A rehabilitation laboratory fits powered leg orthoses to people who have lost the use of their right leg but keep a sound left leg, trunk and arms. It needs a wearable exoskeleton for that one leg. The wearer leads the limp leg by hand through steps, stairs and sitting down, with a lever for the left hand. Letting go with the right hand must stop the leg.

Each unit goes to one wearer, about 1,750 mm tall in shoes 100 mm wide. The laboratory sets the fit with hand tools and later refits the unit to another patient. A helper puts it on. Use is indoors, with lint, grit, sweat and splashes at leg height. The laboratory's chargers take 29.6 V packs. Two units are built a year.

| Need | Target or limit |
|---|---|
| Hip drive | 20 N m rated, 60 peak, 130°/s |
| Knee drive | 16 N m rated, 45 peak, 200°/s |
| Ankle drive | 14 N m rated, 38 peak, 180°/s |
| Limp leg | felt as 4 kg at the foot |
| Hip travel | at least 90° forward, 25° back |
| Knee travel | at least 90°; never over 5° past straight |
| Ankle travel | at least 15° up, 25° down |
| Power lost | hip holds 45 N m, knee 30 N m; both can be freed by hand |
| Hip to knee, knee to ankle | 380 and 400 mm, each ±35 mm, in steps of 15 mm or less |
| Hip joint's place | 15 mm sideways, 10 mm each way fore and aft |
| Stand-out from the leg | 95 mm at most |
| Mass worn | 11 kg at most |
| Running time | 1 h at 90 W average |
| Lever travel | at least 80° forward, 25° back |
| Lever feel | stays where left; moves with 8 N or less |
| Lever strength | 100 N at the grip |
| Cost to make | 25,000 euro at most |

**Design reasoning**

**A drive that fits beside the leg**

I start with the hip. Four kilograms at the sole, 866 mm from the hip, ask 4 × 9.81 × 0.866 = 34 N m with the leg held straight out. I estimate that the machine's own leg parts add 26 N m. That makes 60 N m, the whole of the 60 peak and far over the rated 20, so the pose can only be brief. In a step the shank hangs. The payload then asks about 16 N m of the hip and the hardware about as much again.

The drives could sit on the back and pull cables. On a 50 mm pulley radius, 60 N m means 1,200 N in a sheath whose friction changes as the leg bends. I put the drives at the joints instead, outside the leg, and spend my effort on thickness.

A planetary gear of 160 to 1 needs three stages. At some 12 mm each that is 36 mm, against 14 mm for a short strain wave set of size 20. It would take the drive from 84.5 mm, measured from its leg side to the cover's face, to over 106, past the limit of 95. So I take the strain wave set, with a flat outer-rotor motor above it. One crossed roller bearing, 70 x 86 x 8, joins the two links. Two 10 mm ball bearings would add 12 mm before any spacing between them, and pass the limit too.

One motor serves all three joints: 0.2 N m rated, 0.55 N m at 9 A, 4,200 rpm. Only the knee's has a faster winding, for 5,000 rpm and 10.7 A. With 70% gear efficiency:

- Hip, 160 to 1: 22 N m rated, 62 peak, 157°/s.
- Knee, 120 to 1: 17 and 46 N m, 250°/s.
- Ankle, 100 to 1: 14 and 38.5 N m, 252°/s.

The gear itself allows 64 N m at peak. Three 4 mm dowels on a 26 mm circle carry the flexspline's torque: 60 / (3 × 0.013) = 1.5 kN each, with no reliance on friction.

A brake on the output would have to hold 45 N m directly. On the motor shaft, 0.32 N m becomes 51 N m at the hip, 38 at the knee and 32 at the ankle, from a disc brake 12 mm thick. A quarter turn of a small flag, low at the rear of the cover, frees it without power.

Steel bushes in polyurethane sleeves end the travel, and the steel lies 2.5° beyond first contact. The sleeves can't absorb a rotor at full speed, so the controller must slow each joint first, using an absolute angle sensor on the output.

**Links that change length without knocking**

Each link is a 25 x 15 x 2 mm tube inside a 30 x 20 x 2.3 mm one, in 6063. The sliding play is 0.4 mm. At the shank's longest setting only 39 mm overlap, so a flip lock alone would let the foot rock by about 0.6° at every reversal. Two M4 index screws therefore draw the rear walls together, in steps of 10 mm. The flip lock only takes out the sideways play.

The screws run in a bar bonded inside the inner tube. At an index hole, 60 N m bends that tube at about 80 MPa. A cuff pulls beside the link and twists it too, so the bar has a flange that closes the tube's stop slot. With the twist I estimate 130 MPa against a yield of 170, still to be tested.

**Getting 60 N m into a person's back**

The hip unit hangs on a milled 7075 plate, screwed to a 6.35 mm band that runs round the hip and across the back. Rows of holes in the band move the hip joint 20 mm sideways and 13 mm each way fore and aft. The band meets a back plate of 3 mm 6061.

Beside its windows a flat sheet would be 52 mm wide, with a section modulus of only 80 mm³, and 60 N m would bend it at 750 MPa. With 24 mm flanges, and a bracket bolted to each flange by two M5 screws 90 mm apart, the weakest section has about 530 mm³ and sees about 113 MPa against 240 if both flanges share the load. The right one lies nearer the hip and will take more. At 70% of the load it sees about 160 MPa, where a 1.9 mm plate would reach yield. How they share it is to be tested.

**A lever that stays put**

A lever pointing up from the waist would swing against the leg. One that hangs swings with it, so I hang it from a boom over the left shoulder, 540 mm from pivot to grip.

Stretched out level, it weighs on its pivot with about 1 N m. A spring presses a plate on cork with about 107 N, which gives 1.5 N m of friction, so it stays. Lifting it from there takes (1.5 + 1) / 0.54 = 4.6 N. A potentiometer on the spindle reads the angle. The ends of a slot in the pivot drum stop the lever at 90° forward and 30° back.

**Making two a year**

Six joints a year can't pay for a mould or die, and the cost limit settles it. Covers, cuffs and guards are sintered nylon, which also gives me slots and cable jaws for nothing. Housings, hubs and clamp rings are turned, then drilled on the mill. Arms are milled from plate, boxes and foot plate are laser-cut and bent, and links are sawn from stock tube. The back plate is cut and bent too, but the holes in its flanges lie within 2 mm of the bends, which would pull them out of round, so they are drilled after bending. Sharing one module across three joints means one set of drawings and set-ups for nearly all its parts. Motors, gear sets, bearings, brakes, amplifiers and the battery are bought.

Cables hang in loose loops behind the leg, so a raised or lengthened leg draws out slack. A loop can catch on a chair and trip the wearer, and guarding against that is still missed. Elastic ties must hold the cables to the cuffs and, behind the pelvis, to the band. Their places, length and pull have to be worked out and tried, so that they keep the loops in but still give slack with the hip at 105° and the links at their longest. The model doesn't have these ties, and its release waits for them. Each joint has a power and a signal cable. With those of the lever and the hand box, eight leads plug into the right side of the control box at the small of the back, and no plug fits another's socket.

Each joint unit is built on the bench: bearing and arms first, then gear, motor, sensor rod, brake and cover. It slides onto the link or hip plate above by a fork, held by two spring pins and two M5 screws, so a unit comes off whole for service. With the leg straight, a key reaches the cover's screws through the guard.

**Against the targets**

- **Torque and speed:** the figures above reach every target at 70% gear efficiency. But the ankle's rated torque has nothing in hand and the peaks only 1 to 3%, so torque is to be tested. At 3.3 V a cell, 26.4 V in all, a 4,200 rpm winding would give the knee only 185°/s, a miss, so the knee's motor is wound for 5,000 rpm. That gives 220°/s, to be tested on a low battery, and takes 10.7 A at peak.
- **4 kg at the foot:** met in a step, but only in short spells, since the hip's 30 N m or so is over its rated 20. Whether its motor stands an hour of steps must be worked out from the heating over a stride. Held straight out at the longest setting, the hip needs about 65 N m, so that pose is missed. The controller must keep the knee bent, by at least 40° with the thigh level, which leaves about 58 N m. It still lacks that rule.
- **Travel:** met. Hip 105° and 30° (90° and 25° asked), knee 105° (90°) and at most 2.5° past straight (5°), ankle 20° and 30° (15° and 25°).
- **Power lost:** met, 51 and 38 N m against 45 and 30, and each brake's flag frees its joint by hand.
- **Fit:** met, with hex keys. Links ±40 mm in steps of 10 (±35 and 15 asked), hip joint 20 mm and ±13 mm (15 and ±10), 115 mm between the foot plate's rails for the 100 mm shoe.
- **Stand-out:** met, 84.5 mm against 95.
- **Mass:** I budgeted 8.6 kg. The pieces add up to about 10.2 kg, under 11, to be weighed.
- **Running time:** 29.6 V × 3.9 Ah / 90 W = 1.3 h, to be tested.
- **Lever travel and feel:** travel met, 90° and 30° against 80° and 25°. The 4.6 N depends on the cork's friction, to be tested.
- **Lever strength:** missed sideways and at the stops, otherwise to be tested, and my weakest spot. With the lever level, 100 N twists the cross bar by 80 N m. That puts about 135 MPa in the back plate, beside the lower bolts of the lever's support, if both flanges share it. The left one will take more, and at 60% of the load it sees about 160 MPa against a yield of 240. A 1.9 mm plate would reach yield there, so the plate is 3 mm thick. Its wide bends would foul the control box, so spacers hold the box 2 mm off the plate. At its stop the lever presses on the drum's 2 mm wall with 54 / 0.035 = 1.5 kN and will be dented, so the slot's ends need wider faces. Pushed sideways when level, it bends the boom's 34 x 6.35 mm neck by about 75 N m. That makes about 330 MPa against 240, so the boom must be thicker.
- **Letting go:** the right hand's button opens a hard-wired chain that cuts drive power and sets all three brakes, to be tested. With the hip at 58 N m, its brake's 51 would need help from gear friction, so it must be stronger or the knee kept more bent. Without a brake the ankle would be held only by its gear's friction, and the foot could give way under the wearer. Its brake holds 0.32 × 100 = 32 N m, to be tested in mid-step. Motor and brake need five pins, so the ankle's power plug has six and fits no other socket. Its pins are rated at 8 A. The motor takes 9 × 0.2 / 0.55 = 3.3 A at its rated torque, but 9 A at peak, so the peak can only be brief. The mushroom button is on the back, for the helper only.
- **Lint, grit, splashes:** the joints have seals and close-fitting cover bases, to be tested. They aren't watertight. Sweat can corrode the links and foot plate, which are bare aluminium and must be anodised. The control box's vents would let lint and grit in, so filter cloth glued inside the lid covers them, with the amplifiers' heat to be tested.
- **Cost:** not costed, so 25,000 euro isn't shown to be enough. Prices of parts and machining must be added up before release. The shared module, the absence of moulds and the bare gear and motor sets serve it.

design.py (build123d, millimetres) builds the pieces and their assembly, and ends with product, the parts list, where each made piece names the folder of its shop programs. Its other words: bodies: what moves as one, the first standing still; joins: how the copies of a body hold; joints: a tree, each at 0 in the pose drawn; stops: copies that meet at the end of a range; couples: gears, screws, belts and cables; springs: their two ends; cables: drawn only; order: each copy with the way it comes from, and how far; show: about six seconds of the product at work; stands: false if it is held, hung or bolted down; mounted: what a wall, door or bench holds; yearly: how many are made in a year; spec: the ratings, loads, sizes and flows of such a product; drives: what moves each axis; tools: tool points with their payload; unit: two parts of one bought reducer or screw; tolerances: datums, sizes and fits that matter, by piece. Part 1 of 5:

FILE: design.py
"""Lever-guided powered orthosis for the right leg: hip, knee and ankle drives, back frame, harness, lever and hand box."""

import functools
import math
from collections import defaultdict, namedtuple

from build123d import *


# ---------------------------------------------------------------- skeleton (in the wearer's frame: +x forward, -y to the right)
THIGH, SHANK, ANKLE_Z = 380, 400, 90
THIGH_LEAN, SHANK_LEAN = 4, 5
HIP_FLEX, HIP_EXTEND, KNEE_FLEX, KNEE_OVER, TOES_UP, TOES_DOWN = 105, 30, 105, 0, 20, 30
LENGTH_TRAVEL = 40  # each way
KNEE_X, KNEE_Z = SHANK * math.sin(math.radians(SHANK_LEAN)), ANKLE_Z + SHANK * math.cos(math.radians(SHANK_LEAN))
HIP_X, HIP_Z = KNEE_X + THIGH * math.sin(math.radians(THIGH_LEAN)), KNEE_Z + THIGH * math.cos(math.radians(THIGH_LEAN))
BACK_X, MID_Y = -95, 185  # front face of the back plate; the wearer's middle plane

# ---------------------------------------------------------------- shop standards
EDGE, LIGHT_EDGE, LEAD_IN = 0.3, 0.2, 0.5  # chamfers
SLIP, BOND, PRESS = 0.03, 0.05, 0.015  # off a shaft that slides in; round a seat that is bonded; off a bearing's seat
PITCH = {2: 0.4, 2.5: 0.45, 3: 0.5, 4: 0.7, 5: 0.8}
CLEAR = {2.5: 2.9, 3: 3.4, 4: 4.5, 5: 5.5}
SUNK_HEAD, WASHER_M4 = 2.24, 0.8  # ISO 10642, times the thread; ISO 7089
CLINCH_HOLE, CLINCH_HOLE_M4, CLINCH_HOLE_M5, INSERT_HOLE_M4, PANEL_16, PANEL_12, PANEL_10, GROMMET_HOLE = 4.2, 5.4, 6.4, 5, 16.2, 12.2, 10.2, 5
GLUE_LINE, PIN_HOLE_M4 = 0.2, 4.2  # each side of a raw tube that is bonded with epoxy; for a set screw that serves as a pin
LEAF_T, LIGHT, THIN, SHEET, BAR, MEDIUM, HEAVY = 0.46, 0.91, 1.21, 3.04, 3.04, 3.42, 6.35  # stock gauges
UP, DOWN, FORE, AFT, LEFT, RIGHT = (0, 0, 1), (0, 0, -1), (1, 0, 0), (-1, 0, 0), (0, 1, 0), (0, -1, 0)
ON_BASE, HANGING = (Align.CENTER, Align.CENTER, Align.MIN), (Align.CENTER, Align.CENTER, Align.MAX)

# ---------------------------------------------------------------- joint unit (z runs outward along the axis, y up the link above)
ARM_T, ARM_D, TONGUE_W = 5, 75, 26
SPINE_T, KEY_W, KEY_H = 3, 14, 4  # the tongue's spine on the leg's side, and its key in the link socket
KEY_PLAY, KEY_FLANK = 0.06, 0.015  # off the key; each flank of key and groove is held to this, plus or minus
DISC_D, DRUM_D, COVER_D, COVER_WALL = 110, 88, 124, 1.6
BASE_T, BASE_BORE, BASE_RIM, BASE_LAP, COVER_PLAY = 1.2, 92, 4, 2.5, 0.15  # a base ring shuts the cover's mouth and laps inside its wall
WAIST_D, WAIST_FROM, WAIST_TO = 78, 22, 43  # of the drum
CLAMP_Z, FLANGE_TOP, RING_TOP, LID_Z, LID_TOP, BRIDGE_Z, COVER_TOP = 5.5, 19, 26, 53, 56, 76, 81.5
COVER_Z, COVER_ROOM = RING_TOP + BASE_T, COVER_D - 2 * COVER_WALL
LINK_Z = 16  # the links' middle plane
MAIN_BORE, MAIN_OD, MAIN_W, MAIN_Z = 70, 86, 8, 8.5  # crossed roller bearing
MAIN_TOP, MAIN_LAP, PRELOAD = MAIN_Z + MAIN_W, 5, 0.2  # shoulders lap its rings; the seats are so short that the clamps bite on a ring 0.12 under size
PILOT_D, HUB_TOP, HUB_PCD, DOWEL_D, DOWEL_L = 44, 18, 62, 4, 12
DOWEL_SEAT, DOWEL_FLOAT = DOWEL_D + SLIP, 1  # an arm takes one dowel in a hole and the other in a radial slot that is so much longer
HUB_POCKET, HUB_POCKET_Z = (34, 52), 12
GEAR_OD, GEAR_W, GEAR_L, GEAR_PD, GEAR_PCD, GEAR_BORE, GEAR_BOSS, GEAR_HUB_PCD = 70, 6, 14, 50.8, 62, 20, 32, 26  # strain wave set
CUP_Z, CUP_ROOM, BOSS_T, WASHER_T, WAVE_T = 16, 54, 2.5, 1, 3
GEAR_TOP = CUP_Z + GEAR_L
GEAR_Z = GEAR_TOP - GEAR_W
BALL_BORE, BALL_OD, BALL_W, BALL_INNER, BALL_LIP = 10, 19, 5, 12.8, 17  # 6800 bearings
BALL_SEAT, LOWER_BALL_Z, SPACER_L, CARRIER_TOP = BALL_OD - PRESS, 31, 4, 35
UPPER_BALL_Z = LOWER_BALL_Z + BALL_W + SPACER_L
BOSS_TOP = UPPER_BALL_Z + BALL_W
STATOR_BORE, STATOR_OD, STATOR_Z, STACK, END_TURNS, TEETH = 24, 52, 38, 8, 2, 24  # motor
MAGNETS_ID, MAGNETS_OD, MAGNETS_W, POLES = 53, 60, 10, 28
ROTOR_OD, ROTOR_Z, ROTOR_TOP, MOTOR_ROOM = 63, 49, 52, 74
ROTOR_HEX, BRAKE_HEX, NUT_THREAD, NUT_PITCH, SHAFT_BORE, SHAFT_TOP = 8.5, 6, 8, 0.75, 3.5, 61
THREAD_FROM, THREAD_TO, RELIEF_D = 53.1, 56.6, 6.9
SEAL_Z, SEAL_CORD, SEAL_GROOVE, SEAL_ROOT = 32, 1.5, 2, 67.6
ROD_D, ROD_L, ROD_Z, ROD_HEAD, ROD_THREAD, ROD_THREAD_L, ROD_SEAL_D, ROD_SEAL_W = 3, 61, 7, (6, 3), 2, 4, 8, 3  # its head is bonded against the hub's web
ROD_BUSH_D, ROD_BUSH_L, ROD_BUSH_OVER = 4.5, 3, 0.05  # sold oversize, and pressed in the motor shaft's top: it centres the rod while the bond cures, and ever after
MAGNET_D, MAGNET_T, MAGNET_Z = 6, 2.5, 69  # above the brake's steel
BRAKE_D, BRAKE_T, BRAKE_PCD, BRAKE_SEAT = 40, 12, 34, 9.5
RELEASE_ANGLE, RELEASE_Z, RELEASE_D, RELEASE_FROM, RELEASE_TURN = -20, 64, 3, 16, 90  # a quarter turn of its lever holds the brake open without power
RELEASE_FLAG = (20, 7, 3.5)  # outside the cover, low at the rear
BRAKE_BOX, BRAKE_BOX_X, BRAKE_BOX_SEAT = (20, 48, 12), 31, 9
READER_X, READER_T, CODE_OD, CODE_ID = -26, 3, 58, 46
BRIDGE_W, BRIDGE_L, LID_PCD, FLANGE_PCD = 25, 102, 81, 100
PCB_T, NYLON_T, BOARD_SCREW_Y = 1.6, 0.5, 22
JOINT_BOARD = [(-10, -30), (10, -30), (29, -2), (29, 33), (-10, 33)]
BOARD_Z = BRIDGE_Z - NYLON_T
CABLE_Y, CABLE_Z, POWER_D, SIGNAL_D, CLAMP_X, CLAMP_FOOT, JAW_D, TIE_X = 14, 68, 6.5, 6, -54, 2, 10.5, -45.5
LEAD_HOLE_D, LEAD_HOLE_Z, PHASE_ANGLE, HALL_ANGLE = 7, 39, -45, -135  # the motor's leads leave the drum here
CHANNEL_W, CHANNEL_DEEP, CHANNEL_FROM, CHANNEL_TO = 5.6, 1.6, 21, 31  # they pass under the rotor in these, bedded in epoxy
PHASE_PLUG, PHASE_PITCH, PHASE_PLUG_R, PHASE_PLUG_ZS = (12, 5.5), 3.5, 51.5, (46, 58, 66)  # MR30 pair, upright beside the drum
JOINT_PLUGS = {"signal": (29, CABLE_Y), "Hall": (21, 33), "encoder": (9, 33)}  # on the board's edges
STOP_D, STOP_Z, STOP_SPIGOT, BUFFER_D = 10, 0.5, 7, 14  # a range ends where the arm touches a buffer, 2.5 degrees short of the steel
STOP_LAG = math.degrees(math.asin((TONGUE_W + BUFFER_D) / FLANGE_PCD))
STOP_ROW = [side * (angle + STOP_LAG) for side, angle in ((1, HIP_FLEX), (-1, HIP_EXTEND), (1, KNEE_OVER), (-1, KNEE_FLEX))]
GUARD_WEB, GUARD_ANGLES, ANKLE_GUARD_ABOVE = 1.6, (150, 210, 40, 320), 8  # keeps skin and cloth out of the stops, on the leg's side
COVER_ANGLES, INSERT_L, KEY_SLOT_W, KEY_SLOT_ARC = (90, 160, 270), 5, 4, 12  # with the leg straight, a key reaches the cover's screws through the guard
FORK_W, FORK_FLOOR, FORK_TIP, FORK_ROUND, FORK_BOLT = 42, 68, 98, 8, 85
FORK_SEAT, FORK_PLAY = 29.6, 0.05  # the link's end is milled to this width, which the thinnest extrusion still gives
FORK_GAP = FORK_SEAT + FORK_PLAY
FORK_PINS, FORK_PIN_D, FORK_PIN_L, FORK_PIN_WALL = (77, 93), 4, 40, 0.8  # two spring pins, ISO 8752, in drilled holes of ears and plug carry the link's side load
FORK_PIN_ROOM = 4.8  # they pass the tube freely, wherever the plug has cured

# ---------------------------------------------------------------- links (y = 0 on the axis above; distances down from it)
INNER_W, INNER_T, INNER_WALL, OUTER_W, OUTER_T, OUTER_WALL, TUBE_R = 25, 15, 2, 30, 20, 2.3, 1
INNER_X = INNER_W / 2 + OUTER_WALL - OUTER_W / 2  # the inner tube lies against the outer tube's rear wall
SOCKET_FROM, SOCKET_TO, SOCKET_W, SPIGOT_L = 58, 84, 26, 28
SOCKET_SCREWS, SOCKET_SEAT, SOCKET_WELL = [(0, -67), (0, -78)], 17.5, 9
SOCKET_PINS, PIN_D, SOCKET_PIN_L, TUBE_END, PLUG_L, PLUG_PINS = [(-5, -92), (5, -92)], 3, 14, 72, 31, (-6, 6)
PLUG_PIN_Y = TUBE_END + PLUG_L - 3.5
LOCK_TOP = {"Thigh": 135, "Shank": 173}
LINK_L = {"Thigh": THIGH, "Shank": SHANK}
LOCK_H, LOCK_W, LOCK_LIP, LOCK_EAR, LOCK_BACK, LOCK_FACE = 37, 37, 4, 6, 17, 13  # the lock's z = 0 is the link's middle plane
PAD_X, PAD_D, PAD_T, LOCK_SQUEEZE, PLUNGER_TOP = -5, 14, 3, 0.9, 13.5  # 0.35 of the squeeze takes up the play of tubes and lever
LOCK_FLOAT, TENSION_XS, TENSION_L = 0.8, (-10, 10), 6  # two set screws draw the body back, which sets the pad's squeeze
CAM_R, CAM_THROW, CAM_PAST, LOCK_OPEN, LOCK_TAIL, LOCK_PIN_D, LOCK_PIN_L = 6, 1.9, 6, 70, 11.5, 4, 36
CAM_Z = PLUNGER_TOP + CAM_R + CAM_THROW * math.cos(math.radians(CAM_PAST))
SLOT_W = 4.2
INDEX_SCREWS = {"Thigh": (13, 33), "Shank": (-7, 13)}  # below the lock's middle: two screws bolt the tubes' rear walls together, which sets the length and leaves no play fore and aft
INDEX_STEP, INDEX_TURNS, INDEX_WELL, INDEX_BAR = 10, 50, 9.5, (6, 9)  # they run in a tapped bar that is bonded in the inner tube, and are taken right away before the link slides
INDEX_FLANGE, INDEX_GROOVE = 1.6, (5, 0.7)  # the bar's flange is bonded across the stop slot with structural epoxy; the stop screw is set half a turn off the groove's floor
CUFF_H, CUFF_WALL, CUFF_PAD, CUFF_W, CUFF_FLANGE, CUFF_SADDLE, CUFF_CAP_TOP = 50, 3, 4, 58, 6, 26, 15.5
CUFF_GRIP_Z = OUTER_T / 2 - 0.6  # a rubber pad like the locks' grips the tube when cuff and cap meet
RIB_W, RIB_H, RIB_AT = 4, 11, 160  # behind the leg
CUFF_R = {"Thigh": 80, "Shank": 60}
CUFF_ABOVE = {"Thigh": 126, "Shank": 140}  # its middle, from the axis below
CUFF_FROM, CUFF_TO, TAPE_FROM, TAPE_T = 55, 275, 215, 1.5  # degrees from the front, by way of the link
CUFF_SCREWS = [(x, y) for x in (-23, 23) for y in (-15, 15)]
CUFF_BAR_X, CUFF_BAR_D, CUFF_EAR, CUFF_LAP = 36, 8, 5, 38  # the strap is sewn round this bar of the cap
WEBBING, LAP_GAP = 1.5, 0.2  # between two layers that are sewn or hooked together
CLAMP_BAR, CLAMP_BAR_SCREWS = (32, 16), (-8, 8)  # clamps cloth under two sunk screws

# ---------------------------------------------------------------- foot (its origin on the floor under the ankle, on the ankle plate's inner face)
ANKLE_PLATE_W, ANKLE_PLATE_L, TAB_L = 85, 87, 54
FOOT_W, FOOT_HEEL, FOOT_TOE, RAIL_FROM, RAIL_TOP, HEEL_W, HEEL_TOP, TREAD_T, TREAD_TOP = 122, -62, 110, -42, 28, 60, 44, 2, 20
SOLE_WINDOW, SOLE_WINDOWS = (54, 52), [(0, 80), (68, 80)]
FOOT_SCREWS, FOOT_SCREW_Z, KEY_HOLE = (-30, 0, 30), 19.5, 5
FOOT_STRAP_W, FOOT_SLOT, FOOT_SLOT_Z, TOE_STRAP_X, INSTEP_STRAP_X, INSTEP_SCREW_Z = 30, (36, 5), FOOT_SCREW_Z, 86, 24, 46
FOOT_END, FOOT_TAIL = 12, 22  # a strap's end beyond its screws, and its tail on top of the foot
HOOK_W = 26  # a strap's outer face is all loops; a hook patch is sewn on that same face of its end, so it folds down on them

# ---------------------------------------------------------------- back frame (its origin on the back plate's front face, at hip height)
HIP_PLATE_W, HIP_PLATE_T, HIP_PLATE_NECK, HIP_PLATE_TOP = 66, 12, 102, 168
HIP_SCREWS = [(x, y) for x in (-20, 20) for y in (128, 156)]
BAND_Z, BAND_H, BAND_R, BAND_END = 137, 62, 80, 122
BAND_Y = HIP_PLATE_T / 2 - MID_Y + HEAVY / 2
WIDTH_STEPS, DEPTH_STEPS = (0, 10, 20), (-13, 0, 13)  # rows of holes in the band set the hip axis outward, and fore and aft
BAND_WINDOW_H, BAND_WINDOWS = 30, ((-46, 22), (0, 24), (48, 28), (82, 24), (108, 14))  # middle and width
BELT_BAR_Z, BELT_BAR_YS, BELT_BAR_X = 125, (-22.5, 22.5), 100  # two bars hold the belt at the back, one at the hip
BACK_W, BACK_FROM, BACK_TO, BACK_FLANGE = 176, 96, 533, 24
BACK_WINDOWS, WINDOW_W = ((140, 56), (208, 40), (305, 106), (478, 70)), 124
BRACKET_T, BRACKET_BOSS, BRACKET_BOLTS, BAND_ROW = 5, (13.5, 10), (-12, 78), 23  # a bracket on each flange takes the hip's torque from the band in the flange's own plane
BAND_SCREWS = [(side * (BACK_W + BRACKET_BOSS[1]) / 2, BAND_Z + z) for side in (-1, 1) for z in (-BAND_ROW, BAND_ROW)]  # from behind, outside the control box
TRAY_SCREWS = [(y, 102) for y in (-30, 30)]  # with the amplifiers' screws they hold the control box
CROSS_X, CROSS_Z, CROSS_FROM = -16.5, 548, -140
CHEEK_W, CHEEK_SCREWS, FLANGE_CLIP_Z = 28, (475, 520), 410
BACK_PAD_T, PAD_FROM, PAD_TO, PAD_WING, PAD_WAIST, PAD_HALF = 3, 174, 530, 160, 352, 100
STAY_T, STAY_FROM, STAY_EDGE, STAY_HEAD = 1, 296, 54, (36, 484)  # two stays of coated woven nylon carry the shoulder straps to the clamp bars; the pad only cushions
PAD_THICK, HARNESS_Y, STAY_BAR_ZS = BACK_PAD_T + STAY_T, 71, (320, 455)
CUSHION_T, BACK_CUSHION, WAIST_PAD, BELT_PAD_H, BELT_PAD_FRONT, BELT_PAD_END = 8, (34, 188), (170, 54), 72, 140, 92  # screws and bars lie sunk in this foam
BELT_T, BELT_H, BUCKLE_STRAP, BUCKLE_BARS, BUCKLE_BAR = 3, 62, 50, 60, 4
BELT_SHORT, BELT_LAP = 70, 75  # the padding ends so far short of the front; a webbing, sewn on over the lap, runs through each ladder of the buckle: 180 less girth or 140 more
WAIST_Z, WAIST_HALF, WAIST_FRONT, PELVIS_Z, PELVIS_FRONT = 222, 155, 243, 112, 250
STRAP_T, STRAP_Y, STRAP_END, LADDER_W, LADDER_BAR, LADDER_TAIL = 5, 145, 45, 25, 4, 45  # under each arm a ladder lock sets the strap's length
BOX_W, BOX_H, BOX_DEEP, BOX_LIP, BOX_Z = 212, 165, 54, 14, 150  # it lies on its side, its floor to the wearer's right
BOX_GAP, FILTER, FILTER_T = 2, (172, 124), 0.5  # spacers keep the box clear of the back plate's bends; a cloth covers its vents
SOCKETS = [(36, y) for y in (*(BAND_Z - BOX_Z + 25 * (k - 2.5) for k in range(6)), 72, 92)]  # in the box's floor: hip, knee and ankle in pairs, hand box, lever; a key reaches the band's screws between their plugs
POWER_SOCKETS, SIGNAL_SOCKETS, SMALL_SOCKETS = SOCKETS[0:6:2], SOCKETS[1:6:2], SOCKETS[6:]
CONTROL_BOARD, CONTROL_Y, STANDOFF_L, FUSE_AT = (124, 104), -48, 8, (-38, 22)
CONTROL_HOLES = [(x, y) for x in (-57, 0, 57) for y in (-47, 47)]
AMPLIFIER, AMPLIFIER_Y, AMPLIFIER_XS, AMPLIFIER_SCREWS = (40, 62, 20), 58, (43, 0, -43), (-27, 27)
CONTROL_PLUGS = {"battery": [(-54, 12)], "main": [(-53, -14)], "stop": [(-53, -27)], "free": [(39, -44)], "supply": [(x - 9, 36) for x in AMPLIFIER_XS], "command": [(x + 6, 36) for x in AMPLIFIER_XS],
                 "angle": [(50, y) for y in (-32, -18, -4)], "brake": [(39, y) for y in (-32, -20, -10)], "lever": [(50, 10)], "hand": [(39, 2)]}
SWITCH_PLUG_PITCH = {"main": 3.96, "stop": 2, "free": 2.5}  # JST VH, PH and XA
SWITCH_AT, STOP_AT, FREE_AT, INLET_AT = (36, 15), (36, -92), (36, -45), (36, 86)  # in the box's roof
INLET_BODY, INLET_SCREWS, INLET_PINS, INLET_TOP = (11.4, 18.6), (-12.5, 12.5), (-3.6, 3.6), 18  # XT60 panel socket
BATTERY, BATTERY_Z, BATTERY_PAD, BATTERY_SEAT, CASE_WALL, CASE_FACE, CASE_FLANGE = (140, 46, 52), 402, 3, 2, 2, 3, 4.5
CASE_SCREWS = [(x, y) for x in (-50, 50) for y in (-31, 31)]
HAND_W, HAND_H, HAND_DEEP = 85, 110, 40
HAND_AT, HAND_TURN = (282, 104, 1008), 155
HAND_BUTTONS, HAND_TOGGLE, HAND_ROW, HAND_GLAND = (27, 9, -9), -27, 18, 26

# ---------------------------------------------------------------- lever (z runs to the wearer's left from the boom's near face, y down the rod)
PIVOT_X, PIVOT_Z, BOOM_Y, BOOM_H, BOOM_ROOT_H, BOOM_KNEE = 150, 1450, 345, 45, 40, -110
BOOM_NECK_H, BOOM_NECK = 34, (-140, -215)  # it stays above the shoulder and drops behind it
BLOCK, BLOCK_T, BLOCK_SPIGOT_L = (44, 30), 10, 40  # joins the boom to the cross bar
BLOCK_SCREWS = [(x, y) for x in (-15.5, 15.5) for y in (-9, 9)]
BLOCK_PINS, BLOCK_PIN_ROOM = (8, 32), 3.3  # from the cross bar's end; the first locates the block, the second lies in wider holes, bedded in the joint's epoxy
CROSS_TO = BOOM_Y - MID_Y - BLOCK_T
CLIP_ARM, CLIP_BAND, CLIP_LEGS, LEVER_LEAD = 9.5, 1.2, 2.6, 3  # P-clips of the lever's lead
LEVER_ANGLE, LEVER_FORE, LEVER_BACK, LEVER_L = 20, 90, 30, 540
PIVOT_D, PIVOT_WALL, PIVOT_PLATE_T, PIVOT_L, PIVOT_FLOOR = 72, 2, 6.5, 58, 7
PIVOT_RIM = HEAVY + PIVOT_PLATE_T
PIVOT_END = PIVOT_RIM + PIVOT_L
NEAR_BALL_Z, FAR_BALL_Z = PIVOT_RIM + 2 - BALL_W, PIVOT_END - PIVOT_FLOOR
PIVOT_PILOT, PIVOT_HOLLOW, DRUM_SCREW_STEP, PIVOT_POCKET_D, PIVOT_POCKET_PCD = 9, 58, 75, 16, 39
PIVOT_SCREWS = [(x, y) for x in (-23, 23) for y in (-12, 12)]
ROD_PLANE, SPINDLE_D, SPINDLE_W, ROD_SEAT, POT_SCREW_Z = 34, 36, 26, -14, 17.9
FRICTION_D, LINING_BORE, LINING_T, LINING_BED, FRICTION_PIN_L = 66, 56, 1.5, 0.1, 20  # 107 N on cork give 1.5 N m, so that the lever stays where it is left
SPRING_D, SPRING_WIRE, SPRING_COILS, SPRING_FREE = 17.5, 1.8, 3, 24
LEVER_TUBES = {"Upper": (19.05, ROD_SEAT, 368), "Middle": (15.875, 300, 447), "Lower": (12.7, 402, LEVER_L + 5)}  # across, from, to
LEVER_WALL, LEVER_STEP, CORE_D, CORE_WALL, CORE_L = 1.5, 12, 15.875, 3.175, 60
COLLARS = {"Upper": (32, 16, 12, "Middle"), "Middle": (24, 11, 9, "Lower")}  # across, length on its tube and beyond, the tube it holds
COLLAR_SCREW_L, SET_SCREW_TIP = {"Upper": 20, "Middle": 16}, 3.04
CAP_D, CAP_L, CAP_WALL, CAP_SCREW_Y = 42, 22, 1.5, 15.5
POT_WELL, POT_WASHER, LEAF_HUB, LEAF_LUG, LEAF_SLACK = 24, 0.6, 18.6, 6.6, 3.8  # the potentiometer rides on the spindle; a leaf over a hole of the boom keeps it from turning
LEAF_ARM_R, LEAF_ARM_W, LEAF_ARM_ARC, LEAF_ANGLES = 10.7, 1.2, 100, (45, 225)
POT_D, POT_DEPTH, POT_BUSH, POT_SHAFT, POT_LEN, POT_FLAT, POT_TAB, POT_REACH = 16.5, 8.5, 7, 6, 20, 1.5, 7.8, 17.5
STEM_D, STEM_W, STEM_PIN, STEM_L, GRIP_D, GRIP_L, CORD_L = 24, 22, 12, 30, 30, 75, 160


# ================================================================ helpers
def polar(r, angle):
    """A point of a joint's face; the angle runs from straight down toward the front."""
    return r * math.sin(math.radians(angle)), -r * math.cos(math.radians(angle))


def circle_of(pcd, count, start=0):
    return [polar(pcd / 2, start + k * 360 / count) for k in range(count)]


def level(points, z):
    return [(x, y, z) for x, y in points]


def outline(rows):
    """The (radius, z) corners of a turned section from rows of (diameter, z) or (diameter, z, chamfer)."""
    corners, points = [Vector(row[0] / 2, row[1]) for row in rows], []
    for k, (row, corner) in enumerate(zip(rows, corners)):
        near = (corners[k - 1], corners[(k + 1) % len(rows)])
        points += [corner + (other - corner).normalized() * row[2] for other in near] if len(row) > 2 else [corner]
    return [(point.X, point.Y) for point in points]


def half_section(rows):
    return Face(Wire.make_polygon([(r, 0, z) for r, z in outline(rows)]))


def ring_rows(od, bore, z0, z1, edge=EDGE):
    return [(bore, z0, edge), (od, z0, edge), (od, z1, edge), (bore, z1, edge)]


Holes = namedtuple("Holes", "points along d depth tap thread sink ream flat", defaults=(0, 0, 0, False, False))


def tapped(m, points, along, depth, blind=False):
    return Holes(points, along, round(m - PITCH[m], 2), depth + 3 * PITCH[m] * blind, tap=m, thread=depth)


def cleared(m, points, along, depth, sunk=False):
    return Holes(points, along, CLEAR[m], depth, sink=SUNK_HEAD * m * sunk)


def reamed(d, points, along, depth):
    return Holes(points, along, d, depth, ream=True)


def drill(patterns):
    """Cuts patterns of holes in the part that is being built."""
    for holes in patterns:
        with Locations(*[Plane(point, z_dir=holes.along).location for point in holes.points]):
            if holes.tap:
                Cylinder(holes.tap / 2, holes.thread, align=ON_BASE, mode=Mode.SUBTRACT)
            if holes.depth > holes.thread:
                Cylinder(holes.d / 2, holes.depth, align=ON_BASE, mode=Mode.SUBTRACT)
            if holes.sink:
                Cone(holes.sink / 2, holes.d / 2, (holes.sink - holes.d) / 2, align=ON_BASE, mode=Mode.SUBTRACT)


def cut_edges(sheet, thickness):
    """The square edges between a sheet's faces and its cuts, without those of round holes."""
    sides = defaultdict(list)
    for face in sheet.faces():
        for edge in face.edges():
            sides[edge].append(face.normal_at(edge @ 0.5))
    return [edge for edge, normals in sides.items() if not edge.is_closed and abs(edge.length - thickness) > 0.001 and abs(normals[0].dot(normals[-1])) < 0.1]


Run = namedtuple("Run", "x y heading length radius")


def wrap(*circles):
    """The middle line of a strip that runs round circles (x, y, radius; positive turns left), from a point to a point."""
    legs = []
    for (x0, y0, r0), (x1, y1, r1) in zip(circles, circles[1:]):
        span = math.hypot(x1 - x0, y1 - y0)
        heading = math.atan2(y1 - y0, x1 - x0) - math.asin((r1 - r0) / span)
        legs.append(Run(x0 + r0 * math.sin(heading), y0 - r0 * math.cos(heading), heading, math.sqrt(span**2 - (r1 - r0) ** 2), 0))
    runs = [legs[0]]
    for before, after, (_, _, r) in zip(legs, legs[1:], circles[1:]):
        turn = (after.heading - before.heading) * math.copysign(1, r) % math.tau
        runs += [Run(*point_on(before, before.length), before.heading, turn * abs(r), r), after]
    return runs


def channel(width, edge, web, thickness, bend=1):
    """The middle line of a U that is bent at a radius of so many thicknesses."""
    r = (bend + 0.5) * thickness
    return wrap((edge, -width / 2, 0), (web - r, r - width / 2, r), (web - r, width / 2 - r, r), (edge, width / 2, 0))


def point_on(run, s, left=0):
    heading = run.heading + (s / run.radius if run.radius else 0)
    if run.radius:
        x, y = run.x + run.radius * (math.sin(heading) - math.sin(run.heading)), run.y - run.radius * (math.cos(heading) - math.cos(run.heading))
    else:
        x, y = run.x + s * math.cos(heading), run.y + s * math.sin(heading)
    return x - left * math.sin(heading), y + left * math.cos(heading)


def strip(runs, thickness, plane=Plane.XY):
    """The section of a bent strip."""
    edges = [Edge.make_line(point_on(run, s, thickness / 2), point_on(run, s, -thickness / 2)) for run, s in ((runs[0], 0), (runs[-1], runs[-1].length))]
    for run in runs:
        for left in (thickness / 2, -thickness / 2):
            a, m, b = (point_on(run, run.length * f, left) for f in (0, 0.5, 1))
            edges.append(Edge.make_three_point_arc(a, m, b) if run.radius else Edge.make_line(a, b))
    return plane * Face(Wire.combine(edges)[0])


def eased(rows, s):
    """(middle, width) of a strap at s along it, on a smooth curve through rows of (s, middle, width)."""
    k = max(i for i in range(len(rows) - 1) if i == 0 or rows[i][0] <= s)
    h, found = rows[k + 1][0] - rows[k][0], []
    t = min(max((s - rows[k][0]) / h, 0), 1)
    for column in (1, 2):
        rates = [0, *((b[column] - a[column]) / (b[0] - a[0]) for a, b in zip(rows, rows[1:])), 0]
        p, q = (2 * a * b / (a + b) if a * b > 0 else 0 for a, b in (rates[k:k + 2], rates[k + 1:k + 3]))
        found.append((1 + 2 * t) * (1 - t) ** 2 * rows[k][column] + t * (1 - t) ** 2 * h * p + t * t * (3 - 2 * t) * rows[k + 1][column] + t * t * (t - 1) * h * q)
    return found


def strap_sections(runs, thickness, rows, plane, count=17):
    """Sections of a shaped strap, one list for each of its runs."""
    start = 0
    for run in runs:
        faces = []
        for s in (run.length * k / (count - 1) for k in range(count)):
            middle, width = eased(rows, start + s)
            corners = [(*point_on(run, s, a * thickness / 2), middle + b * width / 2) for a, b in ((-1, -1), (1, -1), (1, 1), (-1, 1))]
            faces.append(plane * Face(Wire.make_polygon(corners)))
        start += run.length
        yield faces


def doubled(bar, then, thickness, lap):
    """The first circles of a strap whose end is folded round a bar and lies back along the run to the next circle."""
    run, side, start = wrap(bar, then)[0], math.copysign(1, bar[2]), 3 * abs(bar[2])
    apart, bend = thickness + LAP_GAP, 2 * thickness
    return (*point_on(run, start + lap, side * apart), 0), (*point_on(run, start, side * (apart + bend)), -side * bend), bar, then


def sector(outer, inner, start, end, centre):
    """The section of a curved band."""
    a = math.radians(start)
    r = (outer + inner) / 2
    return [Run(centre[0] + r * math.cos(a), centre[1] + r * math.sin(a), a + math.pi / 2, r * math.radians(end - start), r)], outer - inner


# ================================================================ joint unit
FLANGE_SCREWS, HUB_SCREWS, HUB_DOWELS = circle_of(FLANGE_PCD, 10), circle_of(HUB_PCD, 6), circle_of(HUB_PCD, 2, 90)
SPLINE_SCREWS, CUP_HOLES, WAVE_SCREWS = circle_of(GEAR_PCD, 12), circle_of(GEAR_HUB_PCD, 9), circle_of(GEAR_HUB_PCD, 4, 45)
CUP_DOWELS, CUP_SCREWS = CUP_HOLES[::3], CUP_HOLES[1::3] + CUP_HOLES[2::3]  # three dowels carry the peak torque from flexspline to hub
LID_SCREWS, BRAKE_SCREWS = circle_of(LID_PCD, 6), circle_of(BRAKE_PCD, 3, 30)
POSTS, FRONT_SCREWS, REAR_SCREWS = LID_SCREWS[::3], LID_SCREWS[1:3], LID_SCREWS[4:]
COVER_SCREWS, STOP_HOLES = ([polar(FLANGE_PCD / 2, angle) for angle in row] for row in (COVER_ANGLES, STOP_ROW))
BRAKE_BOX_SCREWS, READER_SCREWS = [(BRAKE_BOX_X - 4, y) for y in (-16, 16)], [(READER_X, y) for y in (-8, 8)]
BOARD_SCREWS = [(0, y) for y in (-BOARD_SCREW_Y, BOARD_SCREW_Y)]

LEDGE_Z = HUB_TOP + 0.6
HOUSING = [(MAIN_OD, MAIN_Z + PRELOAD, LEAD_IN), (DISC_D, MAIN_Z + PRELOAD, LEAD_IN), (DISC_D, FLANGE_TOP, LEAD_IN), (DRUM_D - SLIP, FLANGE_TOP), (DRUM_D - SLIP, LID_Z, LEAD_IN),
           (MOTOR_ROOM, LID_Z, LEAD_IN), (MOTOR_ROOM, CARRIER_TOP), (GEAR_OD, CARRIER_TOP, 1), (GEAR_OD, GEAR_Z), (CUP_ROOM, GEAR_Z, EDGE), (CUP_ROOM, LEDGE_Z, EDGE),
           (MAIN_OD - MAIN_LAP, LEDGE_Z), (MAIN_OD - MAIN_LAP, MAIN_TOP), (MAIN_OD, MAIN_TOP)]
FLANGE_T = FLANGE_TOP - MAIN_Z - PRELOAD
HOUSING_HOLES = [cleared(3, level(FLANGE_SCREWS + COVER_SCREWS, MAIN_Z + PRELOAD), UP, FLANGE_T), tapped(4, level(STOP_HOLES, MAIN_Z + PRELOAD), UP, FLANGE_T),
                 tapped(3, level(SPLINE_SCREWS, LEDGE_Z), UP, GEAR_Z - LEDGE_Z), tapped(3, level(LID_SCREWS, LID_Z), DOWN, 7, blind=True),
                 *[Holes([(*polar(DRUM_D / 2, angle), LEAD_HOLE_Z)], (*polar(-1, angle), 0), LEAD_HOLE_D, 8) for angle in (PHASE_ANGLE, HALL_ANGLE)]]


def make_gear_housing():
    with BuildPart() as housing:
        revolve(half_section(HOUSING), Axis.Z)
        revolve(half_section([(WAIST_D, WAIST_FROM), (DISC_D, WAIST_FROM), (DISC_D, WAIST_TO), (WAIST_D, WAIST_TO)]), Axis.Z, mode=Mode.SUBTRACT)
        drill(HOUSING_HOLES)
    return housing.part


HUB_WEB = (ROD_Z, CUP_Z - 2)
HUB = [(0, HUB_WEB[0]), (PILOT_D - 8, HUB_WEB[0]), (PILOT_D - 8, 2, EDGE), (PILOT_D - SLIP, 2, LEAD_IN), (PILOT_D - SLIP, MAIN_Z + PRELOAD), (MAIN_BORE, MAIN_Z + PRELOAD, LEAD_IN),
       (MAIN_BORE, MAIN_TOP), (MAIN_BORE + MAIN_LAP, MAIN_TOP), (MAIN_BORE + MAIN_LAP, HUB_TOP, EDGE), (CUP_ROOM, HUB_TOP, EDGE), (CUP_ROOM, CUP_Z),
       (GEAR_BORE, CUP_Z, EDGE), (GEAR_BORE, HUB_WEB[1]), (0, HUB_WEB[1])]
HUB_T = HUB_TOP - MAIN_Z - PRELOAD
HUB_HOLES = [tapped(4, level(HUB_SCREWS, HUB_TOP), DOWN, HUB_T), reamed(DOWEL_D - SLIP, level(HUB_DOWELS, HUB_TOP), DOWN, HUB_T),
             tapped(4, level(CUP_SCREWS, CUP_Z), DOWN, CUP_Z - HUB_WEB[0]), reamed(DOWEL_D - SLIP, level(CUP_DOWELS, CUP_Z), DOWN, CUP_Z - HUB_WEB[0]),
             reamed(ROD_D + SLIP, [(0, 0, HUB_WEB[1])], DOWN, HUB_WEB[1] - HUB_WEB[0])]


def make_output_hub():
    with BuildPart() as hub:
        revolve(half_section(HUB), Axis.Z)
        with BuildSketch(Plane.XY.offset(HUB_POCKET_Z)):
            Circle(HUB_POCKET[1] / 2)
            Circle(HUB_POCKET[0] / 2, mode=Mode.SUBTRACT)
        extrude(amount=CUP_Z - HUB_POCKET_Z, mode=Mode.SUBTRACT)
        drill(HUB_HOLES)
    return hub.part


INNER_CLAMP = ring_rows(MAIN_BORE + MAIN_LAP, PILOT_D, ARM_T, MAIN_Z, LEAD_IN)
INNER_CLAMP_HOLES = [cleared(4, level(HUB_SCREWS + HUB_DOWELS, MAIN_Z), DOWN, MAIN_Z - ARM_T), Holes(level([polar(29, angle) for angle in (30, 150, 210, 330)], MAIN_Z), DOWN, 10, MAIN_Z - ARM_T)]


def make_inner_clamp_ring():
    with BuildPart() as ring:
        revolve(half_section(INNER_CLAMP), Axis.Z)
        drill(INNER_CLAMP_HOLES)
    return ring.part


OUTER_CLAMP = ring_rows(DISC_D, MAIN_OD - MAIN_LAP, CLAMP_Z, MAIN_Z)
OUTER_CLAMP_HOLES = [cleared(3, level(FLANGE_SCREWS + COVER_SCREWS, CLAMP_Z), UP, MAIN_Z - CLAMP_Z, sunk=True), Holes(level(STOP_HOLES, CLAMP_Z), UP, STOP_SPIGOT, MAIN_Z - CLAMP_Z)]


def make_outer_clamp_ring():
    with BuildPart() as ring:
        revolve(half_section(OUTER_CLAMP), Axis.Z)
        drill(OUTER_CLAMP_HOLES)
    return ring.part


CUP_RING_D, CUP_RING_Z = 37, CUP_Z + BOSS_T
CUP_RING = [(14, HUB_WEB[1] + EDGE, EDGE), (GEAR_BORE - SLIP, HUB_WEB[1] + EDGE, EDGE), (GEAR_BORE - SLIP, CUP_RING_Z), (CUP_RING_D, CUP_RING_Z),
            (CUP_RING_D, CUP_RING_Z + WASHER_T), (14, CUP_RING_Z + WASHER_T, EDGE)]  # centres the flexspline on the hub
CUP_RING_HOLES = [cleared(4, level(CUP_HOLES, CUP_RING_Z + WASHER_T), DOWN, WASHER_T)]


def make_flexspline_ring():
    with BuildPart() as ring:
        revolve(half_section(CUP_RING), Axis.Z)
        drill(CUP_RING_HOLES)
    return ring.part


CARRIER_D, CARRIER_RECESS = GEAR_OD - SLIP, GEAR_TOP + 0.8
CARRIER = [(BALL_SEAT, CARRIER_RECESS, EDGE), (CUP_ROOM, CARRIER_RECESS), (CUP_ROOM, GEAR_TOP), (CARRIER_D, GEAR_TOP, LEAD_IN), (CARRIER_D, CARRIER_TOP),
           (STATOR_BORE + 4, CARRIER_TOP), (STATOR_BORE + 4, STATOR_Z), (STATOR_BORE - BOND, STATOR_Z), (STATOR_BORE - BOND, BOSS_TOP, LEAD_IN), (BALL_SEAT, BOSS_TOP, EDGE),
           (BALL_SEAT, UPPER_BALL_Z), (BALL_LIP, UPPER_BALL_Z), (BALL_LIP, LOWER_BALL_Z + BALL_W), (BALL_SEAT, LOWER_BALL_Z + BALL_W)]
CARRIER_HOLES = [cleared(3, level(SPLINE_SCREWS, CARRIER_TOP), DOWN, CARRIER_TOP - GEAR_TOP, sunk=True)]
CHANNELS = [[polar(r, angle) for r in (CHANNEL_FROM, CHANNEL_TO)] for angle in (PHASE_ANGLE, HALL_ANGLE)]


def make_stator_carrier():
    with BuildPart() as carrier:
        revolve(half_section(CARRIER), Axis.Z)
        with BuildSketch(Plane.XY.offset(SEAL_Z)):  # O-ring groove
            Circle(GEAR_OD / 2 + 1)
            Circle(SEAL_ROOT / 2, mode=Mode.SUBTRACT)
        extrude(amount=SEAL_GROOVE / 2, both=True, mode=Mode.SUBTRACT)
        with BuildSketch(Plane.XY.offset(CARRIER_TOP)):
            for start, end in CHANNELS:
                SlotArc(Edge.make_line(start, end), CHANNEL_W)
        extrude(amount=-CHANNEL_DEEP, mode=Mode.SUBTRACT)
        drill(CARRIER_HOLES)
    return carrier.part


WAVE_TOP, JOURNAL_D, HEX_FROM, HEX_TO = GEAR_Z + WAVE_T, BALL_BORE, ROTOR_Z - EDGE, ROTOR_TOP - 0.2
SHAFT_FOOT = GEAR_Z + LEAD_IN
SHAFT = [(ROD_SEAL_D, SHAFT_FOOT, EDGE), (GEAR_BORE - SLIP, SHAFT_FOOT, EDGE), (GEAR_BORE - SLIP, WAVE_TOP), (GEAR_BOSS, WAVE_TOP, EDGE), (GEAR_BOSS, GEAR_TOP, EDGE),
         (BALL_INNER, GEAR_TOP), (BALL_INNER, LOWER_BALL_Z), (JOURNAL_D, LOWER_BALL_Z), (JOURNAL_D, HEX_TO, EDGE), (NUT_THREAD, HEX_TO), (NUT_THREAD, THREAD_TO - LEAD_IN),
         (RELIEF_D, THREAD_TO), (RELIEF_D, SHAFT_TOP, EDGE), (ROD_BUSH_D, SHAFT_TOP, 0.2), (ROD_BUSH_D, SHAFT_TOP - ROD_BUSH_L), (SHAFT_BORE, SHAFT_TOP - ROD_BUSH_L),
         (SHAFT_BORE, SHAFT_FOOT + ROD_SEAL_W), (ROD_SEAL_D, SHAFT_FOOT + ROD_SEAL_W)]  # a lip seal on the sensor rod keeps the grease from the brake
SHAFT_HOLES = [tapped(3, level(WAVE_SCREWS, WAVE_TOP), UP, GEAR_TOP - WAVE_TOP)]
SHAFT_HEXAGONS = [(ROTOR_HEX - SLIP, HEX_FROM, HEX_TO), (BRAKE_HEX - SLIP, THREAD_TO, SHAFT_TOP)]  # drive the rotor cup and the brake's disc


def make_motor_shaft():
    with BuildPart() as shaft:
        revolve(half_section(SHAFT), Axis.Z)
        with BuildSketch(Plane.XY.offset(HEX_TO)):  # thread relief
            Circle(JOURNAL_D)
            Circle(RELIEF_D / 2, mode=Mode.SUBTRACT)
        extrude(amount=THREAD_FROM - HEX_TO, mode=Mode.SUBTRACT)
        for across, z0, z1 in SHAFT_HEXAGONS:
            with BuildSketch(Plane.XY.offset(z0)):
                Circle(JOURNAL_D)
                RegularPolygon(across / 2, 6, major_radius=False, mode=Mode.SUBTRACT)
            extrude(amount=z1 - z0, mode=Mode.SUBTRACT)
        drill(SHAFT_HOLES)
    return shaft.part


SPACER = ring_rows(BALL_INNER, BALL_BORE + 0.1, 0, SPACER_L, 0.2)


def make_shaft_spacer():
    with BuildPart() as spacer:
        revolve(half_section(SPACER), Axis.Z)
    return spacer.part


MAGNETS_Z = STATOR_Z - 1
ROTOR = [(ROTOR_HEX, ROTOR_Z), (MAGNETS_OD - 4, ROTOR_Z), (MAGNETS_OD - 4, MAGNETS_Z + MAGNETS_W), (MAGNETS_OD + BOND, MAGNETS_Z + MAGNETS_W), (MAGNETS_OD + BOND, MAGNETS_Z + 1, EDGE),
         (ROTOR_OD, MAGNETS_Z + 1), (ROTOR_OD, ROTOR_TOP, 1), (ROTOR_HEX, ROTOR_TOP)]
ROTOR_HOLES = [Holes(level(circle_of(32, 6), ROTOR_TOP), DOWN, 10, ROTOR_TOP - ROTOR_Z)]


def make_rotor_cup():
    with BuildPart() as cup:
        revolve(half_section(ROTOR), Axis.Z)
        with BuildSketch(Plane.XY.offset(ROTOR_Z)):
            RegularPolygon(ROTOR_HEX / 2, 6, major_radius=False)
        extrude(amount=ROTOR_TOP - ROTOR_Z, mode=Mode.SUBTRACT)
        drill(ROTOR_HOLES)
    return cup.part


LID = [(18, LID_Z, EDGE), (MOTOR_ROOM - 6, LID_Z), (MOTOR_ROOM - 6, LID_Z - 2), (MOTOR_ROOM - SLIP, LID_Z - 2, LEAD_IN), (MOTOR_ROOM - SLIP, LID_Z), (DRUM_D - SLIP, LID_Z, EDGE),
       (DRUM_D - SLIP, LID_TOP, LEAD_IN), (18, LID_TOP, EDGE)]
LID_T = LID_TOP - LID_Z
LID_HOLES = [cleared(3, level(FRONT_SCREWS, LID_TOP), DOWN, LID_T, sunk=True), cleared(3, level(POSTS + REAR_SCREWS, LID_TOP), DOWN, LID_T),
             tapped(2.5, level(BRAKE_SCREWS + READER_SCREWS, LID_TOP), DOWN, LID_T), tapped(3, level(BRAKE_BOX_SCREWS, LID_TOP), DOWN, LID_T),
             Holes([(READER_X, 0, LID_TOP)], DOWN, 8, LID_T)]


def make_motor_lid():
    with BuildPart() as lid:
        revolve(half_section(LID), Axis.Z)
        drill(LID_HOLES)
    return lid.part


ROD_SHOULDER = ROD_Z + ROD_L - ROD_THREAD_L
MAGNET_CUP = [(0, ROD_SHOULDER), (MAGNET_D + 2, ROD_SHOULDER, EDGE), (MAGNET_D + 2, MAGNET_Z + MAGNET_T), (MAGNET_D + BOND, MAGNET_Z + MAGNET_T, 0.2),
              (MAGNET_D + BOND, MAGNET_Z), (0, MAGNET_Z)]  # screwed down on the rod's shoulder, which sets its height and zero
MAGNET_CUP_HOLES = [tapped(ROD_THREAD, [(0, 0, ROD_SHOULDER)], UP, MAGNET_Z - ROD_SHOULDER)]


def make_magnet_cup():
    with BuildPart() as cup:
        revolve(half_section(MAGNET_CUP), Axis.Z)
        drill(MAGNET_CUP_HOLES)
    return cup.part


STOP = [(CLEAR[4], STOP_Z, (SUNK_HEAD * 4 - CLEAR[4]) / 2), (STOP_D, STOP_Z, EDGE), (STOP_D, CLAMP_Z), (STOP_SPIGOT - 2 * SLIP, CLAMP_Z), (STOP_SPIGOT - 2 * SLIP, MAIN_Z - 0.2, EDGE),
        (CLEAR[4], MAIN_Z - 0.2)]  # its spigot takes the blow, not its screw


def make_stop_bush():
    with BuildPart() as bush:
        revolve(half_section(STOP), Axis.Z)
    return bush.part


FORK_Z = 2 * LINK_Z - RING_TOP
INPUT_ARM_HOLES = [tapped(3, level(FLANGE_SCREWS, RING_TOP), DOWN, RING_TOP - FLANGE_TOP), cleared(3, level(COVER_SCREWS, RING_TOP), DOWN, RING_TOP - FLANGE_TOP)]


def fork_pin_holes(d, width, z=0):
    return Holes([(width / 2, y, z) for y in FORK_PINS], AFT, d, width)


FORK_HOLES = [cleared(5, [(FORK_W / 2, FORK_BOLT, LINK_Z)], AFT, FORK_W), fork_pin_holes(FORK_PIN_D, FORK_W, LINK_Z)]


def input_arm_plan():
    with BuildSketch() as plan:
        Circle(DISC_D / 2)
        Rectangle(FORK_W, FORK_TIP, align=(Align.CENTER, Align.MIN))
        fillet(plan.vertices().filter_by(lambda v: 0 < v.Y < DISC_D / 2), 7)
        with Locations((0, FORK_TIP)):
            RectangleRounded(FORK_GAP, 2 * (FORK_TIP - FORK_FLOOR), 3.5, mode=Mode.SUBTRACT)
        chamfer(plan.vertices().group_by(Axis.Y)[-1].filter_by(lambda v: abs(v.X) < FORK_GAP / 2 + EDGE), LEAD_IN)
    return plan.sketch

def make_input_arm():
    with BuildPart() as arm:
        extrude(input_arm_plan().moved(Pos(0, 0, FORK_Z)), RING_TOP - FORK_Z)
        fillet(arm.edges().filter_by(Axis.X).group_by(Axis.Y)[-1], FORK_ROUND)
        with Locations((0, 0, FLANGE_TOP)):  # room for the housing's flange
            Box(2 * DISC_D, DISC_D + 2, FLANGE_TOP, align=HANGING, mode=Mode.SUBTRACT)
        revolve(half_section([(0, FLANGE_TOP), (DRUM_D + 1, FLANGE_TOP), (DRUM_D, FLANGE_TOP + LEAD_IN), (DRUM_D, RING_TOP), (0, RING_TOP)]), Axis.Z, mode=Mode.SUBTRACT)
        drill(INPUT_ARM_HOLES + FORK_HOLES)
    return arm.part


DOWEL_HOLE = reamed(DOWEL_SEAT, level(HUB_DOWELS[:1], 0), UP, ARM_T)
DOWEL_SLOT = [Vector(HUB_DOWELS[1]) * (1 + end * DOWEL_FLOAT / HUB_PCD) for end in (-1, 1)]
GUARD_SCREWS = [polar(HUB_PCD / 2, angle) for angle in GUARD_ANGLES]
ANKLE_GUARD_SCREWS, KEY_TOP = GUARD_SCREWS[:2], ARM_T + KEY_H
OUTPUT_ARM_HOLES = [cleared(4, level(HUB_SCREWS[1:], 0), UP, ARM_T, sunk=True), cleared(4, level(HUB_SCREWS[:1], -SPINE_T), UP, SPINE_T + ARM_T, sunk=True), DOWEL_HOLE,
                    tapped(5, level(SOCKET_SCREWS, KEY_TOP), DOWN, KEY_TOP + SPINE_T), tapped(3, level(GUARD_SCREWS, 0), UP, ARM_T)]
PILOT_BORE = [(0, -SPINE_T), (PILOT_D, -SPINE_T), (PILOT_D, ARM_T - LEAD_IN), (PILOT_D + 2 * LEAD_IN, ARM_T), (0, ARM_T)]


def output_arm_plan():
    with BuildSketch() as plan:
        Circle(ARM_D / 2)
        Rectangle(TONGUE_W, SOCKET_TO, align=(Align.CENTER, Align.MAX))
        fillet(plan.vertices().filter_by(lambda v: -ARM_D / 2 < v.Y < -1), 7)
        fillet(plan.vertices().group_by(Axis.Y)[0], 2)
    return plan.sketch


def spine_plan():
    with BuildSketch() as plan:
        RectangleRounded(TONGUE_W, SOCKET_TO, 2, align=(Align.CENTER, Align.MAX))
    return plan.sketch


def key_plan():
    with BuildSketch() as plan:
        with Locations((0, -(SOCKET_FROM + SOCKET_TO) / 2)):
            RectangleRounded(KEY_W - KEY_PLAY, SOCKET_TO - SOCKET_FROM - 1, 1)
    return plan.sketch


def dowel_slot_plan():
    with BuildSketch() as plan:
        SlotArc(Edge.make_line(*DOWEL_SLOT), DOWEL_SEAT)
    return plan.sketch


def make_output_arm():
    """With its spine the tongue bears 139 N m sideways, as much as the tube below it."""
    with BuildPart() as arm:
        extrude(output_arm_plan(), ARM_T)
        extrude(spine_plan(), -SPINE_T)
        extrude(key_plan(), KEY_TOP)
        revolve(half_section(PILOT_BORE), Axis.Z, mode=Mode.SUBTRACT)
        extrude(dowel_slot_plan(), ARM_T, mode=Mode.SUBTRACT)
        drill(OUTPUT_ARM_HOLES)
    return arm.part


GUARD = [(PILOT_D, -SPINE_T, LEAD_IN), (DISC_D, -SPINE_T, 0.8), (DISC_D, GUARD_WEB - SPINE_T), (ARM_D, GUARD_WEB - SPINE_T), (ARM_D, 0), (PILOT_D, 0)]


def make_stop_guard():
    """It lies flush with the tongue's spine, and so do its screws."""
    with BuildPart() as guard:
        revolve(half_section(GUARD), Axis.Z)
        with BuildSketch():
            Rectangle(TONGUE_W + 0.6, DISC_D, align=(Align.CENTER, Align.MAX))
            for angle in COVER_ANGLES:
                SlotArc(Edge.make_three_point_arc(*(polar(FLANGE_PCD / 2, angle + k * KEY_SLOT_ARC / 2) for k in (-1, 0, 1))), KEY_SLOT_W)
        extrude(amount=-SPINE_T, mode=Mode.SUBTRACT)
        drill([cleared(3, level(GUARD_SCREWS, -SPINE_T), UP, SPINE_T, sunk=True)])
    return guard.part


def make_ankle_guard():
    """The upper part of a stop guard; the instep strap lies below it."""
    with BuildPart() as guard:
        add(make_stop_guard())
        split(bisect_by=Plane((0, ANKLE_GUARD_ABOVE, 0), z_dir=LEFT))
    return guard.part


BRIDGE_HOLES = [cleared(3, level(POSTS, BAR), DOWN, BAR, sunk=True), tapped(3, level(BOARD_SCREWS, BAR), DOWN, BAR)]


def make_sensor_bridge():
    with BuildPart() as bridge:
        with BuildSketch():
            RectangleRounded(BRIDGE_W, BRIDGE_L, 8)
        extrude(amount=BAR)
        drill(BRIDGE_HOLES)
    return bridge.part


def make_joint_board():
    with BuildPart() as board:
        with BuildSketch():
            Polygon(*JOINT_BOARD, align=None)
            with Locations(*BOARD_SCREWS):
                Circle(1.6, mode=Mode.SUBTRACT)
        extrude(amount=PCB_T)
    return board.part


CABLES_IN = ((-CABLE_Y, POWER_D), (CABLE_Y, SIGNAL_D))
PHASE_PLACE = Location((*polar(PHASE_PLUG_R, PHASE_ANGLE), 0), PHASE_ANGLE)


def make_cable_clamp():
    with BuildPart() as clamp:
        with BuildSketch(Plane.XY.offset(LID_TOP)):
            with Locations((CLAMP_X + 10, 0)):
                RectangleRounded(26, 50, 6)
            with Locations((READER_X, 0)):
                RectangleRounded(20, 28, 3, mode=Mode.SUBTRACT)
            with Locations((CLAMP_X, 0)):  # the cover's boss passes here
                SlotOverall(20, 11, mode=Mode.SUBTRACT)
            SlotArc(Edge.make_line((TIE_X, -CABLE_Y), PHASE_PLACE.position), 10)
            Circle(COVER_ROOM / 2 - COVER_PLAY - BASE_T - 0.6, mode=Mode.INTERSECT)
        extrude(amount=CLAMP_FOOT)
        for grow, mode in ((3.2, Mode.ADD), (GLUE_LINE, Mode.SUBTRACT)):  # the motor's socket is bonded in this cradle
            with BuildSketch(Plane.XY.offset(LID_TOP + CLAMP_FOOT)):
                with Locations(PHASE_PLACE):
                    RectangleRounded(*(size + grow for size in PHASE_PLUG), 1 + grow / 2)
            extrude(amount=-6, mode=mode)
        for y, d in CABLES_IN:  # jaws that the cable snaps into; a tie draws their free end shut
            with Locations((CLAMP_X + 2.5, y, LID_TOP)):
                Box(7, JAW_D - 1, CABLE_Z - LID_TOP, align=ON_BASE)
            with Locations((CLAMP_X + 5, y, CABLE_Z)):
                Cylinder(JAW_D / 2, 12, rotation=(0, 90, 0))
                Cylinder(d / 2, 12, rotation=(0, 90, 0), mode=Mode.SUBTRACT)
                Box(12, 0.8 * d, JAW_D, align=ON_BASE, mode=Mode.SUBTRACT)
        drill([cleared(3, level(REAR_SCREWS, LID_TOP), UP, CLAMP_FOOT)])
    return clamp.part


RELEASE_WAY = Plane((0, 0, RELEASE_Z), x_dir=DOWN, z_dir=(*polar(1, RELEASE_ANGLE), 0))
COVER_WAYS = [*((Plane((0, y, CABLE_Z), x_dir=DOWN, z_dir=AFT), d) for y, d in CABLES_IN), (RELEASE_WAY, RELEASE_D)]  # each looks outward along a cable or the brake's release


def cover_bosses(grow=0):
    with BuildSketch() as bosses:
        for angle in COVER_ANGLES:
            with Locations(Location((*polar(FLANGE_PCD / 2, angle), 0), angle - 90)):
                Circle(4.5 + grow)
                Rectangle((COVER_D - FLANGE_PCD - COVER_WALL) / 2, 9 + 2 * grow, align=(Align.MIN, Align.CENTER))
    return bosses.sketch


def make_joint_cover():
    with BuildPart() as cover:
        with Locations((0, 0, COVER_Z)):
            Cylinder(COVER_D / 2, COVER_TOP - COVER_Z, align=ON_BASE)
        fillet(cover.edges().sort_by(Axis.Z)[-1], 2.5)
        with Locations((0, 0, COVER_Z)):
            Cylinder(COVER_ROOM / 2, COVER_TOP - COVER_Z - COVER_WALL, align=ON_BASE, mode=Mode.SUBTRACT)
        extrude(cover_bosses().moved(Pos(0, 0, COVER_Z)), INSERT_L + 4)  # for three inserts
        drill([Holes(level(COVER_SCREWS, COVER_Z), UP, 4, INSERT_L + 4)])
        for way, d in COVER_WAYS:  # slots, which the base's fingers fill
            with BuildSketch(way.offset(DISC_D / 2)):
                SlotArc(Edge.make_line((0, 0), (COVER_TOP, 0)), d + 2 * COVER_PLAY)
            extrude(amount=(COVER_D - DISC_D) / 2 + 1, mode=Mode.SUBTRACT)
    return cover.part


def base_finger(way, d):
    """Fills a slot of the cover up to what passes there; a wider rib laps the slot from within."""
    rib, drop = COVER_ROOM - 2 * COVER_PLAY, way.origin.Z - COVER_Z
    with BuildPart() as finger:
        with BuildSketch(way.offset(DISC_D / 2)):
            Rectangle(drop, d + 2 * BASE_LAP, align=(Align.MIN, Align.CENTER))
        extrude(amount=(COVER_D - DISC_D) / 2)
        Cylinder(rib / 2, COVER_TOP, align=ON_BASE, mode=Mode.INTERSECT)
        with BuildSketch(way.offset(DISC_D / 2)):
            Rectangle(drop, d, align=(Align.MIN, Align.CENTER))
        extrude(amount=(COVER_D - DISC_D) / 2 + 1)
        revolve(half_section(ring_rows(COVER_D, rib - 2 * BASE_T, 0, COVER_TOP)), Axis.Z, mode=Mode.INTERSECT)
        drill([Holes([way.origin], way.z_dir, d + 2 * COVER_PLAY, COVER_D)])
    return finger.part


def make_cover_base():
    """Lies between the input arm's ring and the cover, under the cover's screws."""
    rib = COVER_ROOM - 2 * COVER_PLAY
    with BuildPart() as base:
        with BuildSketch(Plane.XY.offset(RING_TOP)):
            Circle(COVER_D / 2)
            Circle(BASE_BORE / 2, mode=Mode.SUBTRACT)
        extrude(amount=BASE_T)
        with BuildSketch(Plane.XY.offset(COVER_Z)):
            for d in (rib, BASE_BORE + 2 * BASE_T):  # a rim at each edge keeps it flat
                Circle(d / 2)
                Circle(d / 2 - BASE_T, mode=Mode.SUBTRACT)
            add(cover_bosses(EDGE), mode=Mode.SUBTRACT)
        extrude(amount=BASE_RIM)
        for way, d in COVER_WAYS:
            add(base_finger(way, d))
        drill([cleared(3, level(COVER_SCREWS, RING_TOP), UP, BASE_T)])
    return base.part


# ---------------------------------------------------------------- bought parts of the joint unit
def make_ring(od, bore, z0, z1, edge=EDGE):
    with BuildPart() as ring:
        revolve(half_section(ring_rows(od, bore, z0, z1, edge)), Axis.Z)
    return ring.part


def make_circular_spline():
    with BuildPart() as spline:
        revolve(half_section(ring_rows(GEAR_OD, GEAR_PD + 0.1, GEAR_Z, GEAR_TOP, LEAD_IN)), Axis.Z)
        drill([cleared(3, level(SPLINE_SCREWS, GEAR_Z), UP, GEAR_W)])
    return spline.part
